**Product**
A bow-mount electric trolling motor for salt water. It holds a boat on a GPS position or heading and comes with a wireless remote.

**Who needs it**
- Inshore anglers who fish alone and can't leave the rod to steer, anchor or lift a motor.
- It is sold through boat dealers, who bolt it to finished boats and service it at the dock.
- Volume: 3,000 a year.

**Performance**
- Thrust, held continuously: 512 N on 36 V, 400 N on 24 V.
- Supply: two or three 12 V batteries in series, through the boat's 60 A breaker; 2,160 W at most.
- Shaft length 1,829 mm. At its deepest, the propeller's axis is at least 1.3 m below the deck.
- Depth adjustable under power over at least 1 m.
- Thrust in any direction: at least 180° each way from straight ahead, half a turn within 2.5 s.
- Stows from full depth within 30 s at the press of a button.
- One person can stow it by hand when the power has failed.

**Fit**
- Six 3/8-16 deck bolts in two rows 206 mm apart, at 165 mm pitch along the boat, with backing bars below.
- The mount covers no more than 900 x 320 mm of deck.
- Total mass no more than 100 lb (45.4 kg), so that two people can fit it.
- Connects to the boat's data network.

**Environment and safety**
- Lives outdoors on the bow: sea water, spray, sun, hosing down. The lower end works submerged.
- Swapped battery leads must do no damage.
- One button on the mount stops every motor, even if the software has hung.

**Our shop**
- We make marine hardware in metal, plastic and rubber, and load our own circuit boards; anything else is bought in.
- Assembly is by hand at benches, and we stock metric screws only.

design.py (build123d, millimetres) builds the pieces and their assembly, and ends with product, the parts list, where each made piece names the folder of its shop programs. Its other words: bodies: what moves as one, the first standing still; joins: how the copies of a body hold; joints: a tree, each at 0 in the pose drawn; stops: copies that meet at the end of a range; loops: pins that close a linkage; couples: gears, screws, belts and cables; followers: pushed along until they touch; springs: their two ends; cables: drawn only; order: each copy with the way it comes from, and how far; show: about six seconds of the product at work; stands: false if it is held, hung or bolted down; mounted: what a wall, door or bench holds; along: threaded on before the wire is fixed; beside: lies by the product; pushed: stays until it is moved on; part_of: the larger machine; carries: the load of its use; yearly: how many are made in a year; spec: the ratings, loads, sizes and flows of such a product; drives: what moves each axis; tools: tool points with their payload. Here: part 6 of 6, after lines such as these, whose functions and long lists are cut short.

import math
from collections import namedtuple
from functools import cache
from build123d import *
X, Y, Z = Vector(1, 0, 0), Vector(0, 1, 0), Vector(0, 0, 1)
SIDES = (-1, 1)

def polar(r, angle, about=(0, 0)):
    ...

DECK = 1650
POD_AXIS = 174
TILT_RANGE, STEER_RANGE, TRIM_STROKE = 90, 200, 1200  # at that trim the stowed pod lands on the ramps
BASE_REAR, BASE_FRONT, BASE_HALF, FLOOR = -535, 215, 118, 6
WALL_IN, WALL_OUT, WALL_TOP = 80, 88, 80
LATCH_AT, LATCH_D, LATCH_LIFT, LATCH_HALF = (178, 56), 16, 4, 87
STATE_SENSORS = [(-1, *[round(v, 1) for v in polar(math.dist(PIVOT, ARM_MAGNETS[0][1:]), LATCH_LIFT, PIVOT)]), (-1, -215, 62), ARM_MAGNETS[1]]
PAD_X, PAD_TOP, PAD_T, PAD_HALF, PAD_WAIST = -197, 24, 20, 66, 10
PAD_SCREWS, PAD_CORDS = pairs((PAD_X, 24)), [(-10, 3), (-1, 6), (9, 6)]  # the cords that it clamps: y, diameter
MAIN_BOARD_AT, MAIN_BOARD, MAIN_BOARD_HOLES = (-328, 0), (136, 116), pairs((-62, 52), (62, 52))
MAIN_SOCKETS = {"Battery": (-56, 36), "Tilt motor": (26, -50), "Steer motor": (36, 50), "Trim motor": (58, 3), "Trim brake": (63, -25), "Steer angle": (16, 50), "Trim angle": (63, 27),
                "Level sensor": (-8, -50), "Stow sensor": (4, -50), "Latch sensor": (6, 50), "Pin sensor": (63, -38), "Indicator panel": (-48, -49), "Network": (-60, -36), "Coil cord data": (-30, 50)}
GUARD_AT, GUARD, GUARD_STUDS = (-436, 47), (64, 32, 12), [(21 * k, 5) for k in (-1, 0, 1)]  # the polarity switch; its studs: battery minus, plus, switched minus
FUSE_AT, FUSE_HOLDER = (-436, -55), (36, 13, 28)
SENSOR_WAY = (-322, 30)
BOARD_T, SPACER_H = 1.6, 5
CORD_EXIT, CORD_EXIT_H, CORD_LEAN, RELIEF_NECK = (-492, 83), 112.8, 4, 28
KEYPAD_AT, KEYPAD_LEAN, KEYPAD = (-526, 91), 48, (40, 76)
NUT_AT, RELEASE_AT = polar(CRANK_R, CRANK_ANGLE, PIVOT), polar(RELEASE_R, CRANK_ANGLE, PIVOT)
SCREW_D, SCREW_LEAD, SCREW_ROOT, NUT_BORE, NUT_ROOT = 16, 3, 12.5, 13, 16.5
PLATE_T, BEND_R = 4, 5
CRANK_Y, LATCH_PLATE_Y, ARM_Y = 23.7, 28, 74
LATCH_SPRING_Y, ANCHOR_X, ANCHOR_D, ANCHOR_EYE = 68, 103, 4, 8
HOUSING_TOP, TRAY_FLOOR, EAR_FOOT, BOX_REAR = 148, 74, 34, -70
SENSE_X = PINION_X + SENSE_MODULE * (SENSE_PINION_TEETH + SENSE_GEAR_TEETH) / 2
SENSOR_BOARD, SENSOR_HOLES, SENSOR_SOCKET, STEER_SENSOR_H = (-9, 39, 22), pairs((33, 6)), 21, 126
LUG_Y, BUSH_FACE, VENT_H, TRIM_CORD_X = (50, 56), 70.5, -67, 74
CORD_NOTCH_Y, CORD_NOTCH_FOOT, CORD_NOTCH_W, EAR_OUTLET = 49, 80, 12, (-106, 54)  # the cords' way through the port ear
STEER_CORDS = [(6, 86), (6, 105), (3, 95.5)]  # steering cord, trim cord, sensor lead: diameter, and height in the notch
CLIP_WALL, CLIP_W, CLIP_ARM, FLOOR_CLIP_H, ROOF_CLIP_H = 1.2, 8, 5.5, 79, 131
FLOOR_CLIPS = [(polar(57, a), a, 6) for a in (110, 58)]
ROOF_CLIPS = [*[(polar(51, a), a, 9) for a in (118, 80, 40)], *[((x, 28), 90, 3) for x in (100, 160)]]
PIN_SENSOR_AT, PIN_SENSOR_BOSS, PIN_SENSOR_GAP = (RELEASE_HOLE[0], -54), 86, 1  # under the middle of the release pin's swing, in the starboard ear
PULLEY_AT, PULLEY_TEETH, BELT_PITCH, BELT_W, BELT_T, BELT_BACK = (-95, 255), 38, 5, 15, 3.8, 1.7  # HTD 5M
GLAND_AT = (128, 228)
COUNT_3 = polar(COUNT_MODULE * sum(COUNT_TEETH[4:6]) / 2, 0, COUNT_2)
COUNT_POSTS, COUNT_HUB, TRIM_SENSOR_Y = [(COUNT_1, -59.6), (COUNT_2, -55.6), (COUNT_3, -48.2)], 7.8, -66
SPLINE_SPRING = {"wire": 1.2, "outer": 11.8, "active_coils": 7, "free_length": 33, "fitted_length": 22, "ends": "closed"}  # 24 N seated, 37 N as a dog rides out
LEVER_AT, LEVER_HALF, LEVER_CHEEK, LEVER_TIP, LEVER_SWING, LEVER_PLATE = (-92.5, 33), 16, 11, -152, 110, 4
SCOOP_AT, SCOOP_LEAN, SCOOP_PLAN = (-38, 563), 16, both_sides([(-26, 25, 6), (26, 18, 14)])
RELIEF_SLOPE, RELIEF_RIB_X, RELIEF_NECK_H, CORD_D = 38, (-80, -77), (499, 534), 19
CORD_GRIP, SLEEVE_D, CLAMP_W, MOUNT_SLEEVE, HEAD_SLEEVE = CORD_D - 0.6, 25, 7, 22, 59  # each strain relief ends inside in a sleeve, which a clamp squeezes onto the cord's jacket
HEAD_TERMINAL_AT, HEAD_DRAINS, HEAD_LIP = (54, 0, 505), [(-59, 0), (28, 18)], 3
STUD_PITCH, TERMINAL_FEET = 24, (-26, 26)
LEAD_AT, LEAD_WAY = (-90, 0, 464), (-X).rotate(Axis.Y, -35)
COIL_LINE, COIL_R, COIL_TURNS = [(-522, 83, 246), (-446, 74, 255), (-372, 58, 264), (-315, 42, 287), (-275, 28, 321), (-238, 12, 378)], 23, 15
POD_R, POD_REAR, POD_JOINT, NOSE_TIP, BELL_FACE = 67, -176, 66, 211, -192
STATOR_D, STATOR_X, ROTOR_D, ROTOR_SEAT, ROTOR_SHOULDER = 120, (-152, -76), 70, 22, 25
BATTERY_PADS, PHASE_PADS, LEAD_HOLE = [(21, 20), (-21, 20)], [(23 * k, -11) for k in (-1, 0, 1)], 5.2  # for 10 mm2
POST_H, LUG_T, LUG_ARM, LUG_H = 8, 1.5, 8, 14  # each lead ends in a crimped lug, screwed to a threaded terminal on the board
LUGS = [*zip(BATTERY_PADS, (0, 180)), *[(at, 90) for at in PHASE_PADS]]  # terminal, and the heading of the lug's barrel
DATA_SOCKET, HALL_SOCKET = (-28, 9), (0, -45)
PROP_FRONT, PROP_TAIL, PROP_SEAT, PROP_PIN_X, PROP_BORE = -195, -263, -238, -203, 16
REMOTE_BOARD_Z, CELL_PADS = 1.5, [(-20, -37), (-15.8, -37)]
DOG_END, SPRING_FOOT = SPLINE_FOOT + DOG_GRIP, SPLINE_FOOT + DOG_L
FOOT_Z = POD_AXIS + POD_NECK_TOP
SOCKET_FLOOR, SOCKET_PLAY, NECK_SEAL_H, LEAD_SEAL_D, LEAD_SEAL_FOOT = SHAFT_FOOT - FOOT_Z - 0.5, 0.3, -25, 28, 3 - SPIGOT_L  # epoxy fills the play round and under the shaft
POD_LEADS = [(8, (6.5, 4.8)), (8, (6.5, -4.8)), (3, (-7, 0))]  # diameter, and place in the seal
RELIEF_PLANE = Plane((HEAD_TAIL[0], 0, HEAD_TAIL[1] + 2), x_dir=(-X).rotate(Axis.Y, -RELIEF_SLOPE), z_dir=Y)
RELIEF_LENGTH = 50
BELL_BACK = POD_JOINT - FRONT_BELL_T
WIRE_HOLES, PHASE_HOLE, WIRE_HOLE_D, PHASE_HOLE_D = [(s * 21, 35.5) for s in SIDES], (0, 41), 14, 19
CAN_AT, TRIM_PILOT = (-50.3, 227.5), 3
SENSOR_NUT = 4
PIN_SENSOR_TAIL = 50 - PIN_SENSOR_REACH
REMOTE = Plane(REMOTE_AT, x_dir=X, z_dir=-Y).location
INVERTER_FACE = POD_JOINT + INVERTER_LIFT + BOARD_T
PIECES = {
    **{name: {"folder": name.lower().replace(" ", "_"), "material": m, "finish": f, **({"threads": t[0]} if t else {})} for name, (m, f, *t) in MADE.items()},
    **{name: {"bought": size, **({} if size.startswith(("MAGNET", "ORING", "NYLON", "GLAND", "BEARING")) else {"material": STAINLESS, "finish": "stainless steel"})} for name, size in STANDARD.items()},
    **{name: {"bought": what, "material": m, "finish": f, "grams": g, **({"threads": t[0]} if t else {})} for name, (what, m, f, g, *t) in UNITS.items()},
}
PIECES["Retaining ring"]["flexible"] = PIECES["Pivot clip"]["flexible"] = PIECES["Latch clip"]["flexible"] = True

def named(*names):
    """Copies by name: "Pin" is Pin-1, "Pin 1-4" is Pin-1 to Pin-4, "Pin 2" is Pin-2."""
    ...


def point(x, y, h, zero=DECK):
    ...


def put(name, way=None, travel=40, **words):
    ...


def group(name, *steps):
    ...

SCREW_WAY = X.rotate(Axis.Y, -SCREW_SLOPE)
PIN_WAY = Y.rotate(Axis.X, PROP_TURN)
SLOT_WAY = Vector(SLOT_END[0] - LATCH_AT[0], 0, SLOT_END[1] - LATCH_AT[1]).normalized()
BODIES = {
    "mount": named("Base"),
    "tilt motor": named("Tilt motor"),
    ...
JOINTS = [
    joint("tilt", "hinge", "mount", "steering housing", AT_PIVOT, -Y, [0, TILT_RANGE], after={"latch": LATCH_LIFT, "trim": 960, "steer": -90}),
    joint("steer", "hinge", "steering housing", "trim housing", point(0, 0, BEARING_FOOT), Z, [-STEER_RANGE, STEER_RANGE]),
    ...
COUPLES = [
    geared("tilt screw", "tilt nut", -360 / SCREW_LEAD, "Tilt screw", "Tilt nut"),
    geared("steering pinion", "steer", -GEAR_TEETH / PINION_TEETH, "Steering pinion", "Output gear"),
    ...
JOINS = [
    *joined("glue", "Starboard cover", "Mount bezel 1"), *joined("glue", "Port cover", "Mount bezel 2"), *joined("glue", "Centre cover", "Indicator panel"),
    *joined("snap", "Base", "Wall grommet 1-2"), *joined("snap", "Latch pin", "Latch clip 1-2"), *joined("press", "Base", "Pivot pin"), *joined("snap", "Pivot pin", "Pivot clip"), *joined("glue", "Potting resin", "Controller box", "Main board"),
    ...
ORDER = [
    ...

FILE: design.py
    group("tilt drive", put(["Tilt motor", "Tilt motor shaft"]), put("Tilt screw", SCREW_WAY), put("Screw pin", Y), put("Tilt nut", SCREW_WAY, 27, lead=SCREW_LEAD, at=point(NUT_AT[0], 0, NUT_AT[1])),
          group("starboard crank", put("Crank plate 1"), put("Crank bush 1", Y, 10)), group("port crank", put("Crank plate 2"), put("Crank bush 2", -Y, 10)),
          put("@starboard crank", -Y), put("Crank tie", Y, 60), put("@port crank", Y), put("Crank screw 1", -Y), put("Crank screw 2", Y)),
    put("@tilt drive", Z, 150), put("Motor pin", -Y, 52), put("Motor clip", Z, 60), put("Battery lead clip", Z, 100), put("Network lead clip", Z, 100), put("Clip screw 1-2", Z, 100),
    group("steering gearmotor", put("Motor plate"), put("Steering seal", Z), put(["Steering motor", "Steering motor shaft"], -Z, 60), put("Steering motor screw 1-4", Z), put("Pinion key", X, 10),
          put("Steering pinion", Z), put("Sensor pinion", Z), put("Pinion clip 1", -X, 20)),
    group("output", put("Output tube"), put("Shaft liner", -Z, 50), put("Keyed liner", Z, 50), put("Stop hub", Z, 120), put("Gear key", X, 15),
          group("gear", put("Output gear"), put("Gear pin", -Z)), put("@gear", Z, 110), put("Retaining ring", Z, 90), put(["Steering bearing inner", "Steering bearing outer"], Z, 70)),
    group("top housing", put("Steering top housing"), put("Rotation sensor board 1", -Z), put("Sensor screw 1-2", -Z), put("Cord grommet", Z, 20), put("Stow magnet", -Y, 10), put("Top bush", Z, 20),
          put(["Roof clip 1-3", "Sensor lead clip 1-2"], -Z), put("Cord clip screw 3-7", -Z), put("Tube O-ring", -Z), put("Cord tray", Z), put("Tray screw 1-3", Z)),
    group("steering", put("Steering bottom housing"), put("Lower bush", Z, 230), put("Stop pin 1-2", Z, 60), put("Housing dowel 1-2", Z, 50), put("Housing diamond pin 1-2", Z, 50), put("Vent plug", -X, 20),
          put("Ear grommet", Z, 90), put("Cord seal", Z), put("Release pin sensor", Z, 70), put("Tube seal", -Z), put("Spring anchor 1", -Y, 15), put("Spring anchor 2", Y, 15),
          put("Floor clip 1-2", Z, 50), put("Cord clip screw 1-2", Z, 50), put("@steering gearmotor", Z, 230), put("Plate screw 1-4", Z, 60), put("Sensor gear", Z), put("Sensor gear bolt", Z, 50), put("Ring magnet 1", Z),
          put("@output", Z, 240), put("Steering gasket", Z, 100), put("@top housing", Z, 100), put(["Housing screw 1-4", "Flank screw 1-2"], -Z, 60), put("Ear screw 1-2", Z, 60),
          put("Thrust washer", Z, 50), put("Starboard latch arm", -Z, 260), put("Port latch arm", -Z, 260), put("Pivot bush 1", -Y, 60), put("Pivot bush 2", Y, 60), put("Arm magnet 1", -Y, 10), put("Arm magnet 2", Y, 10),
          put("Latch handle", X, 80), put("Handle screw 1-2", -Y), put("Handle screw 3-4", Y)),
    put("@steering", Z, 280), put("Pivot pin", -Y, 220), put("Pivot clip", Y, 20), put("Release pin", -Y, 200), put("Latch pin", -Y, 220), put("Latch clip 1-2", X, 70),
    put("Spring anchor 3-4", -X, 10), put("Latch spring 1-2", -Z, 15),
    put("Starboard ramp", -Y), put("Port ramp", Y), put("Ramp screw 1", -Y, 70), put("Ramp screw 2", Y, 70),
    group("count shaft", put("Count shaft"), put("Count O-ring", -Y)),
    group("pulley", put("Drive spline"), put("Spline spring", Y, 50), put("Lift pulley", Y, 60)),
    group("trim", put("Trim middle housing"), put("Trim seal", Y, 50), put("Inner pulley bush", Y), put("Cord gland", Y, 50), put("Idler pin 1-2", Y, 50), put("Wear pad 1", Y, 50), put("Vent patch", -Y, 50),
          put("Tube collar", Y, 70), put("Collar screw 1-4", -Y), put(["Trim motor", "Trim motor shaft"], -Y, 60), put("Bolt seal 1-3", Y, 60), put("Trim motor screw 1-3", Y, 60), put("@count shaft", Y, 90),
          put("Magnet gear", -Y), put("Second count gear", -Y), put("First count gear", -Y), put("Count pinion", -Y), put("Pinion clip 2", -X), put("Count gear bolt 1-3", -Y), put("Ring magnet 2", -Y),
          put("Rotation sensor board 2", -Y), put("Sensor screw 3-4", -Y), put("Trim gasket", -Y, 60), put("Trim motor cover", -Y, 70), put("Motor cover screw 1-8", Y, 70),
          put("@pulley", Y, 50), put("Idler washer 1-2", Y, 50), put("Idler 1-2", Y, 50), put("Idler washer 3-4", Y, 50)),
    put("Liner key", -Y), put("@trim", Z, 60), put("Clamp screw", X, 45),
    group("rotor", put("Rotor shaft"), put("Rotor", -X, 200), put(["Rear bearing inner", "Rear bearing outer"], -X, 110), put(["Front bearing inner", "Front bearing outer"], X, 20)),
    group("rear bell", put("Rear end bell"), put("Propeller seal 2", -X, 30), put("Propeller seal 1", -X, 20), put("Bell O-ring", X, 20), put("Bearing washer", X, 30),
          put("Anode", -X, 20), put("Anode screw 1-2", -X, 20)),
    group("front bell", put("Front end bell"), put(["Lead grommet 1-2", "Phase grommet"], X, 20), put("Thermal pad", X, 20), put("Board spacer 1-4", X, 20),
          group("inverter", put("Inverter board"), put("Power terminal 1-5", X, 20)), put("@inverter", X, 20), put("Board screw 1-4", X, 20)),
    group("pod", put("Pod body"), put("Bell dowel", X, 20), put("Bell diamond pin", X, 20), put("Stator", -X, 130), put("@front bell", X), put("@rotor", -X, 260), put("@rear bell", -X, 110), put("Bolt seal 4-5", -X), put("Through bolt 1-2", -X, 270),
          put("Cable lug 1-5", X), put("Lug screw 1-5", X), put("Nose gasket", X), put("Nose", X), put("Nose screw seal 1-4", X, 110), put("Nose screw 1-4", X, 150)),
    group("leg", put("Shaft"), put("Belt rack", -X, 20), group("foot", put("Foot flange"), put("Lead seal", Z, 60)), put("@foot", -Z, 50), put("Foot pin 1", -Y, 20), put("Foot pin 2", Y, 20), put("Neck O-ring", -Z, 20),
          put("@pod", -Z), put("Foot screw 1-6", Z, 50)),
    put("@leg", -Z, 700), put("Head base", Z, 50), put("Head bolt", -Y, 90), put("Head nut", Y, 20),
    group("roller", put("Belt roller"), put("Roller dowel", Y, 40)),
    group("belt end", put("Belt block"), put("Lift belt", X, 20), put("Belt strip", X, 10), put("Belt screw 1-2", X, 14), put("@roller", Y, 30)),
    # The belt comes down the groove, and is drawn round the idlers and the pulley while the trim housing is still open.
    put("@belt end", Z, 1900), put("Belt loop", in_place="threaded"), put("Belt keeper", Z, 45), put("Belt set screw", -X, 40),
    group("lever", put("Release lever"), put("Lever pin 1", -Z, 15), put("Lever pin 2", Z, 15), put("Friction ring 1", -Z, 10), put("Friction ring 2", Z, 10)),
    group("frame", put("Trim frame"), put("Outer pulley bush", -Y, 20), put("Wear pad 2", -Y, 30), put("@lever", Y, 30), put("Lever dowel 1", -Z, 15), put("Lever dowel 2", Z, 15)),
    put("@frame", Y), put("Frame screw 1-6", Y), put("Spline washer", Y, 20), put("Spline screw", Y, 25), put("Tension washer", -Z), put("Tension screw", -Z, 40),
    put("Trim outer cover", Y, 100), put("Outer cover screw 1-5", Y, 60), put("Terminal block", Z, 100), put("Head terminal screw 1-2", Z, 100),
    group("head relief", put("Head strain relief"), put("Cord clamp 2", -RELIEF_PLANE.x_dir, 15)), put("@head relief", Z, 100), put("Network plug", LEAD_WAY, 20),
    group("lid", put("Head lid"), put("Head board", -Z, 80), put("Head board screw 1-4", -Z, 80), put("Head keypad", Z, 30), put("Head bezel 1", -Y, 20), put("Head bezel 2", Y, 20)),
    put("@lid", Z, 100), put("Head screw 1-4", -Z, 110),
    group("centre", put("Centre cover"), put("Indicator panel", Z, 40)), put("@centre", Z, 125), put("Centre washer 1-4", Z, 125), put("Centre screw 1-4", Z, 125),
    group("starboard", put("Starboard cover"), put("Mount bezel 1", -Y, 10)), put("@starboard", -Y, 90), put("Cover washer 1-2", -Y, 70), put("Cover screw 1-2", -Y, 70),
    group("port", put("Port cover"), put("Mount bezel 2", Y, 10), group("mount relief", put("Mount strain relief"), put("Cord clamp 1", -Z.rotate(Axis.Y, -CORD_LEAN), 12)), put("@mount relief", -Y, 45)),
    put("@port", Y, 90), put("Cover washer 3-4", Y, 70), put("Cover screw 3-4", Y, 70),
    put("Drive pin", PIN_WAY, 30), put("Propeller", -X, 80), put("Propeller washer", -X), put("Propeller nut", -X),
    group("remote", put("Remote front"), put("Remote lens", -Y, 10), put("Remote keys", Y, 20), group("display", put("Remote board"), put("Remote display", -Y, 10)), put("@display", Y, 20),
          group("back", put("Remote back"), put("Remote cell", -Y, 20), put("Remote seal", -Y, 10)), put("@back", Y, 20), put("Remote screw seal 1-6", Y, 20), put("Remote screw 1-6", Y, 25),
          put("Remote bung", -Z, 10)),
    put("@remote", -Y, 200),
]


def cable(d, finish, *runs):
    """A cable through runs of points; each run is a body and its points above the deck."""
    spots = [(body, Vector(point(*p))) for body, *points in runs for p in points]
    ways = [(spots[min(k + 1, len(spots) - 1)][1] - here).normalized() if k == 0 else (here - spots[k - 1][1]).normalized() + ((spots[k + 1][1] - here).normalized() if k + 1 < len(spots) else Vector())
            for k, (_, here) in enumerate(spots)]
    return {"d": d, "finish": finish, "through": [[body, [round(v, 2) for v in here], [round(v, 3) for v in way.normalized()]] for (body, here), way in zip(spots, ways)]}


def coil_points():
    """The coil cord's turns, wound round its sagging centre line."""
    line = Edge.make_spline([Vector(p) for p in COIL_LINE])
    steps, points = 8 * COIL_TURNS - 1, []
    for k in range(steps + 1):
        along = line.tangent_at(k / steps)
        up = along.cross(Y).normalized()
        points.append(tuple(line.position_at(k / steps) + (-up).rotate(Axis((0, 0, 0), along), 45 * k) * COIL_R))
    return points


def on_cord(s, y=0):
    return tuple(RELIEF_PLANE.from_local_coords((s, 0, y)))


def in_remote(*points):
    return [tuple((REMOTE * Pos(p)).position - Z * DECK) for p in points]


def pod_point(x, y, z):
    return x, y, z + POD_AXIS - DECK


def plugged(name, heading, d):
    """A lead that rises from its socket on the main board through its plug, and bends over toward a heading."""
    (u, v), r = MAIN_SOCKETS[name], 3.3 * d
    socket = (MAIN_BOARD_AT[0] + u, v)
    return [(*socket, SOCKET_TOP - PLUG_H), *[(*polar(r - r * math.cos(a), heading, socket), SOCKET_TOP + r * math.sin(a)) for a in (0, math.pi / 4, math.pi / 2)]]


def down_the_shaft(lane, seal, hole):
    """Past the head's cross bolt, down the shaft, and through the lead seal and the front end bell."""
    return [*[(*lane, h) for h in (480, 460, 440, FOOT_Z - DECK + 70, FOOT_Z - DECK + 40)], *[(*seal, FOOT_Z - DECK + h) for h in (SOCKET_FLOOR + 5, LEAD_SEAL_FOOT - 8)],
            pod_point(seal[0] + 3, seal[1] + hole[0] / 6, 70), pod_point(26, 0.8 * hole[0], hole[1] + 7), pod_point(BELL_BACK - 5, *hole), pod_point(POD_JOINT + 8, *hole)]


def barrel(k):
    """Where a lead enters its lug."""
    at, heading = LUGS[k]
    return polar(LUG_ARM, heading, at)


def pod_lead(k):
    """From its stud in the head, close beside its mate, to its lug on the inverter, with a loop in the nose."""
    (y, z), side, through = barrel(k), -SIDES[k], BATTERY_PADS[k][0]
    loop = [(through + (y - through) * share, x, h) for share, x, h in ((0, 102, 39), (0, 132, 45), (0.1, 157, 28), (0.4, 152, 1), (0.9, 127, -2))] + [(y, LUG_MOUTH + 15, z - 5), (y, LUG_MOUTH, z)]
    return cable(8, POLES[k], ("shaft", HEAD_STUDS[k], (32, side * 5, 523), (13, side * 4.2, 507), *down_the_shaft((8.5, side * 4.2), POD_LEADS[k][1], (through - side * 1.5, WIRE_HOLES[k][1])),
                               *[pod_point(x, v, h) for v, x, h in loop]))


def stator_lead(d, finish, angle, r, end, face):
    """From the winding through the bell's middle grommet, where it lies at r and angle, to the inverter."""
    y, z = polar(r, angle, PHASE_HOLE)
    bow = [pod_point(face + 4 + 0.55 * (z - end[1]) * math.sin(a), y + (end[0] - y) * share, z + (end[1] - z) * share) for a in (math.radians(45 * k) for k in range(5)) for share in [(1 - math.cos(a)) / 2]]
    return cable(d, finish, ("shaft", pod_point(STATOR_X[1] + 14, 2 * y, max(z - 2, 38)), pod_point(0, y, z - 2), pod_point(BELL_BACK - 5, y, z), pod_point(POD_JOINT + 5, y, z), *bow, pod_point(face, *end)))


def through_the_ear(groove, lane, h):
    """Clamped under the stow pad; then a loose loop on the floor, which gives the 50 that stowing takes, up into the port ear and through its partition."""
    x, y = EAR_OUTLET[0], CORD_NOTCH_Y
    return (("mount", (PAD_X - 24, groove, 9.6), (PAD_X - 12, groove, 8.9), (PAD_X + 15, groove, 8.9), (-140, groove + 1, 9.2), (-100, groove + 5, 9.5), (-70 - groove / 2, (groove + lane) / 2 + 2, 10), (x + 23, lane, 12)),
            ("steering housing", (x + 6, lane, 19), (x, lane, EAR_FOOT + 3), (x, lane, h - 26), (x + 7, (y + lane) / 2, h - 7), (x + 26, y, h), (BOX_REAR + 6, y, h)))


def through_clips(clips, h, shift=0):
    """A cord's way through clips; shift moves it toward their screws."""
    return [(*polar(along, heading - 90, polar(shift, heading, at)), h) for at, heading, _ in clips for along in (-CLIP_W / 2, CLIP_W / 2)]


def sensor_lead(name, side, x, h, lane):
    """Back along the outside of the base's wall, and in through its grommet."""
    (way_x, way_h), out = SENSOR_WAY, side * (WALL_OUT + 19)
    along = [(x - 9, out + side * 9, h - 2), (x - 32, side * 115, h - 12), (x - 60, side * 112, 20 + lane), *[(u, side * 112, 20 + lane) for u in (x - 90, way_x + 50) if u > way_x + 40 < x - 90]]
    return cable(3, RUBBER, ("mount", (x, out, h), *along, (way_x + 18, side * 111, way_h + lane - 2), (way_x + 3, side * 103, way_h + lane), (way_x, side * 90, way_h + lane),
                             (way_x, side * 77, way_h + lane), *reversed(plugged(name, side * 90 + (MAIN_BOARD_AT[0] + MAIN_SOCKETS[name][0] - way_x) * side * 2, 3))))


RUBBER, RED, PLUG_H = "black rubber", "red plastic", 14
POLES, SOCKET_TOP, LUG_MOUTH = (RED, RUBBER), FLOOR + SPACER_H + BOARD_T + 18, INVERTER_FACE + POST_H + LUG_H
COIL, COIL_ON_MOUNT = coil_points(), 27
CORD_LOOP = [(*polar(TRIM_CORD_X, 30 * k), 154.5 + 0.5 * k) for k in range(1, 60)]  # five loose turns on the cord tray, which open and close as it steers
MINUS_IN, *STUDS = [(GUARD_AT[0] + u, GUARD_AT[1] + v, FLOOR + GUARD[2] + 8) for u, v in GUARD_STUDS]
FUSE_ENDS = [(FUSE_AT[0] + s * FUSE_HOLDER[0] / 2, FUSE_AT[1], FLOOR + 9) for s in SIDES]
HEAD_STUDS = [(HEAD_TERMINAL_AT[0], -s * STUD_PITCH / 2, HEAD_TERMINAL_AT[2] + 20) for s in SIDES]
BOARD_LEADS = [(MAIN_BOARD_AT[0] + MAIN_SOCKETS["Battery"][0], MAIN_SOCKETS["Battery"][1] - s * 3.6) for s in SIDES]
JACKET_END, STEER_MOTOR_PLUG, TRIM_MOTOR_PLUG = (CORD_EXIT[0] + 1.6, CORD_EXIT[1], CORD_EXIT_H - MOUNT_SLEEVE - 1), (73, 14, -30), (95, *CAN_AT)
# Supply: 24 or 36 V from the boat's batteries through its 60 A breaker, on 10 mm2 leads to the polarity switch in the mount, whose transistors keep the minus open, for every board, if the leads are swapped.
#   Battery rail, 60 A: coil cord to the head's terminal block, leads down the shaft to lugs on the inverter board, which drives the stator's three 10 mm2 leads and reads its Hall sensors.
#   Battery rail behind a 20 A blade fuse under the centre cover, to the main board: one bridge each, pulsed down to 24 V and limited by its shunt and comparator, for the tilt motor (12 A, its own lead),
#   the steering motor (6.5 A, steering cord) and the trim motor (10 A, trim cord), and a switch for the trim brake (trim cord).
#   5 V, 0.5 A, from a converter behind its own self-resetting fuse: three Hall sensors, the release pin's sensor, two rotation sensors (on cores of the two cords, branched in the port ear and at the trim motor's plug),
#   the indicator panel, and, over the data cores of the coil cord, the head board with its keypad. The boat's network is an isolated bus, with a lead at the mount and a plug at the head.
#   The power button on the panel turns a flip-flop that stops the converters, and so all gate drives; the inverter's follows through an optocoupler. There is no other emergency stop.
CABLES = [
    cable(8, RED, ("mount", (-564, -1, 14), (-546, 2, 15), (-528, 31, 16), (-512, 40.1, 16), (-496, 40.1, 16), (-478, 37, 27), (-458, 38, 36), (-443, 46, 34), STUDS[0])),
    cable(8, RUBBER, ("mount", (-564, 8, 14), (-547, 12, 15), (-530, 39, 16), (-512, 47.9, 16), (-496, 47.9, 16), (-476, 50, 25), MINUS_IN)),
    cable(5, RUBBER, ("mount", (-564, -10, 14), (-546, -13, 14), (-530, -40, 11), (-512, -49.5, 10.5), (-496, -49.5, 10.5), (-466, -41, 22), (-432, -38, 42), *reversed(plugged("Network", 180, 5)))),
    cable(4, RED, ("mount", STUDS[0], (-440, 44, 46), (-447, 28, 76), (-452, 0, 86), (-459, -32, 76), (-468, -53, 46), (-467, -55, 23), FUSE_ENDS[0])),
    *[cable(4, POLES[k], ("mount", *via, (x - 13, y, 39 + 12 * (k == 0)), (x - 3, y, 35), (x, y, 25), (x, y, FLOOR + SPACER_H + BOARD_T)))
      for k, ((x, y), via) in enumerate(zip(BOARD_LEADS, ([FUSE_ENDS[1], (-407, -56, 22), (-405, -57, 58), (-407, -30, 85), (-408, 0, 91), (-406, 30, 78)], [STUDS[1], (-410, 42, 36)])))],
    cable(8, RED, ("mount", (JACKET_END[0] + 4, JACKET_END[1] + 2, JACKET_END[2]), (-485, 80, 72), (-472, 63, 57), (-450, 54, 44), STUDS[0])),
    cable(8, RUBBER, ("mount", (JACKET_END[0] - 4, JACKET_END[1] + 2, JACKET_END[2]), (-494, 76, 70), (-480, 52, 63), (-438, 56, 54), STUDS[1])),
    cable(5, RUBBER, ("mount", (JACKET_END[0], JACKET_END[1] - 5, JACKET_END[2]), (-488, 73, 77), (-476, 59, 72), (-420, 54, 63), *reversed(plugged("Coil cord data", 180, 5)))),
    cable(CORD_D, RUBBER, ("mount", JACKET_END, (CORD_EXIT[0] - 3.4, CORD_EXIT[1], 162), (-504, CORD_EXIT[1] + 3, 196), *COIL[1:COIL_ON_MOUNT]),
          ("shaft", *COIL[COIL_ON_MOUNT:], (-203, 6, 378), (-184, 4, 406), (-166, 0, 444), on_cord(RELIEF_LENGTH), on_cord(-HEAD_SLEEVE - 1))),
    *[cable(8, POLES[k], ("shaft", on_cord(-HEAD_SLEEVE - 1, -s * 4.5), (-34, -s * 4.2, 546), (0, -s * 4.2, 545), (30, -s * 5, 535), HEAD_STUDS[k])) for k, s in enumerate(SIDES)],
    pod_lead(0), pod_lead(1),
    cable(5, RUBBER, ("shaft", on_cord(-HEAD_SLEEVE - 1), (-34, 0, 549), (0, 6, 556), (30, 11, 572), (56, 11, 574))),
    cable(3, RUBBER, ("shaft", (56, -5, 574), (30, -4, 572), (4, 0, 546), (-7, 0, 510), *down_the_shaft((-7, 0), POD_LEADS[2][1], (WIRE_HOLES[0][0] - 4.1, WIRE_HOLES[0][1])),
                      pod_point(POD_JOINT + 19, -33, 32), pod_point(POD_JOINT + 26, -38, 20), pod_point(POD_JOINT + 22, -31, 10), pod_point(INVERTER_FACE + 6, *DATA_SOCKET))),
    *[stator_lead(6.5, RUBBER, angle, 3.9, barrel(k), LUG_MOUTH) for k, angle in enumerate((210, 90, 330), 2)],
    stator_lead(3, "grey plastic", 270, 6.2, HALL_SOCKET, INVERTER_FACE + 6),
    cable(5, RUBBER, ("shaft", tuple(Vector(LEAD_AT) - LEAD_WAY * 17), (-64, -4, 484), (-52, -19, 508), (0, -22, 545), (30, -17, 571), (56, -16, 574))),
    cable(3, RUBBER, ("shaft", (SCOOP_AT[0] + 14, 0, 566), (SCOOP_AT[0] + 15, 0, 558), (0, 16, 560), (30, 17, 574), (54, 19, 578), (65, 25, 574))),
    cable(3, RUBBER, ("mount", (KEYPAD_AT[0], -20, 90), (KEYPAD_AT[0] + 1, -20, 78), (-505, -36, 64), (-430, -47, 50), *reversed(plugged("Indicator panel", 180, 3)))),
    cable(6, RUBBER, ("mount", *plugged("Tilt motor", 180, 6), (-352, -49, 54)), ("tilt motor", (-385, -44, 55), (-405, -27.5, 53))),
    *[sensor_lead(f"{name} sensor", *sensor, lane) for name, sensor, lane in zip(("Level", "Stow", "Latch"), STATE_SENSORS, (-1.6, 1.6, 0))],
    cable(3, RUBBER, ("mount", *plugged("Pin sensor", 20, 3), (-242, -26, 28), (-232, -14, 13), (PAD_X - 22, PAD_CORDS[0][0], 8), (PAD_X - 12, PAD_CORDS[0][0], 7.4), (PAD_X + 15, PAD_CORDS[0][0], 7.4), (-130, -11, 7.6), (-88, -16, 8), (-70, -36, 9), (-80, -53, 16)),
          ("steering housing", (PIN_SENSOR_AT[0] + 3, PIN_SENSOR_AT[1], 34), (*PIN_SENSOR_AT, PIN_SENSOR_BOSS + SENSOR_NUT - PIN_SENSOR_TAIL))),
    cable(6, RUBBER, ("mount", *plugged("Steer motor", -15, 6), (-252, 34, 40), (-238, 17, 17)), *through_the_ear(PAD_CORDS[2][0], 50.5, STEER_CORDS[0][1]),
          ("steering housing", (-42, 49.5, 84), *through_clips(FLOOR_CLIPS, FLOOR_CLIP_H + CLIP_WALL + 3), (46, 35, 79), (54, 25, 60), (58, 18, 10), STEER_MOTOR_PLUG)),
    cable(3, RUBBER, ("steering housing", (EAR_OUTLET[0], 46, 64), (EAR_OUTLET[0] + 1, 45, 80), (EAR_OUTLET[0] + 14, 47, STEER_CORDS[2][1] - 1), *[(BOX_REAR + dx, CORD_NOTCH_Y, STEER_CORDS[2][1]) for dx in (-6, 6)],
                      (-55, 51, 101), (-47, 51, 116), (-38, 46.5, 125), *through_clips(ROOF_CLIPS[:3], ROOF_CLIP_H - CLIP_WALL - 4.5, 3), (66, 27, 128), *through_clips(ROOF_CLIPS[3:], ROOF_CLIP_H - CLIP_WALL - 1.5),
                      (186, 24, 127), (196, 12, 125), (187, 1, 124.4), (SENSE_X + SENSOR_SOCKET + 3, 0, STEER_SENSOR_H - 1.6))),
    cable(6, RUBBER, ("mount", *plugged("Trim motor", -10, 4.5), (-244, -1, 38), (-236, -1, 18)), *through_the_ear(PAD_CORDS[1][0], 57.5, STEER_CORDS[1][1]),
          ("steering housing", (-53, 47, 110), (-46, 44, 119), (-36, 41, 124.5), *through_clips(ROOF_CLIPS[:3], ROOF_CLIP_H - CLIP_WALL - 4.5, -1.5), (51, 18, 124), (63, 8, 125), (72, 2, 133),
           (TRIM_CORD_X, 0, 143), (TRIM_CORD_X, 0, 150), (70, 7, 162), (63, 24, 164), (54, 46, 158)),
          ("trim housing", *CORD_LOOP[1:], (74, 6, 185.5), (71, 28, 197), (92, 32, 216), (120, 24, 227), (GLAND_AT[0], 5, GLAND_AT[1]), (GLAND_AT[0], -30, GLAND_AT[1]), (118, -48, GLAND_AT[1]), TRIM_MOTOR_PLUG)),
    cable(3, RUBBER, ("trim housing", TRIM_MOTOR_PLUG, (112, -54, 242), (102, -60, 268), (60, -64, COUNT_3[1]), (COUNT_3[0] + SENSOR_SOCKET + 3, TRIM_SENSOR_Y + 1.6, COUNT_3[1]))),
    cable(1.2, RED, ("mount", *in_remote((-17, -24, -6), (-22, -28, -5), (-21, -35, -2), (*CELL_PADS[0], REMOTE_BOARD_Z)))),
    cable(1.2, RUBBER, ("mount", *in_remote((-17, -50, -6), (-22, -46, -4), (-19, -40, -0.8), (*CELL_PADS[1], REMOTE_BOARD_Z)))),
]
product = {
    "name": "Bow-mount GPS trolling motor, 72 in",
    "yearly": 3000,
    "pieces": PIECES, "bodies": BODIES, "joins": JOINS, "joints": JOINTS, "couples": COUPLES,
    "loops": [{"between": ["tilt nut", "crank"], "at": point(NUT_AT[0], 0, NUT_AT[1]), "axis": [0, 1, 0]},
              {"between": ["crank", "latch pin"], "type": "slot", "at": point(LATCH_AT[0], ARM_Y + PLATE_T / 2, LATCH_AT[1]), "axis": [0, 1, 0], "along": [round(v, 4) for v in SLOT_WAY]}],
    "springs": [{"copy": copy, "from": ["steering housing", point(ANCHOR_X + ANCHOR_D / 2, s * LATCH_SPRING_Y, LATCH_AT[1])],
                 "to": ["latch pin", point(LATCH_AT[0] - LATCH_D / 2 - ANCHOR_EYE, s * LATCH_SPRING_Y, LATCH_AT[1])]} for s, copy in zip(SIDES, named("Latch spring 1-2"))]
               + [{"copy": "Spline spring-1", "from": ["spline", point(PULLEY_AT[0], SPRING_FOOT, PULLEY_AT[1])], "to": ["pulley", point(PULLEY_AT[0], SPRING_FOOT + SPLINE_SPRING["fitted_length"], PULLEY_AT[1])]}],
    "followers": [{"joint": "stop hub", "between": named("Stop hub", "Gear pin"), "pushed": True}, {"joint": "spline", "between": named("Spline washer", "Lever pin 1"), "toward": -1}],
    "stops": [{"joint": "release lever", "at": angle, "between": named("Release lever", "Trim frame")} for angle in (0, LEVER_SWING)],
    "drives": [
        {"joint": "tilt", "by": named("Tilt motor", "Tilt motor shaft"), "rated": 240, "peak": 360, "speed": 6},
        {"joint": "steer", "by": named("Steering motor", "Steering motor shaft"), "rated": 34, "peak": 50, "speed": 100},  # full thrust asks 26 N m at a friction of 0.2 in the lower bush
        {"joint": "trim", "by": named("Trim motor", "Trim motor shaft"), "rated": 320, "peak": 700, "speed": 130, "brake": True},  # the controller stops the propeller while it trims or tilts
        {"joint": "propeller", "by": named("Stator", "Rotor"), "rated": 14, "peak": 20, "speed": 7200}],
    "tools": [{"on": "Propeller-1", "at": point(PROP_SEAT, 0, 0, POD_AXIS), "payload_kg": 0}],
    "carries": [{"on": ["Pod body-1"], "newtons": 512, "way": [1, 0, 0]}],
    "cables": CABLES, "order": ORDER,
    "stands": False, "mounted": ["Base-1"], "part_of": "boat",
    "beside": named("Remote back", "Remote front", "Remote lens", "Remote keys", "Remote board", "Remote display", "Remote cell", "Remote screw 1-6", "Remote seal", "Remote screw seal 1-6", "Remote bung"),
    "show": [{"move": {"propeller": 720, "steer": 70}, "seconds": 1.2}, {"move": {"propeller": 1440, "steer": -90}, "seconds": 1.4}, {"move": {"trim": 960}, "seconds": 1.4},
             {"move": {"latch": LATCH_LIFT, "tilt": 0}, "seconds": 0.3}, {"move": {"latch": LATCH_LIFT, "tilt": TILT_RANGE}, "seconds": 1.6}, {"move": {"trim": TRIM_STROKE}, "seconds": 0.6}],
    "spec": {"grams": 41000, "volts": 36, "watts": 2160},
}
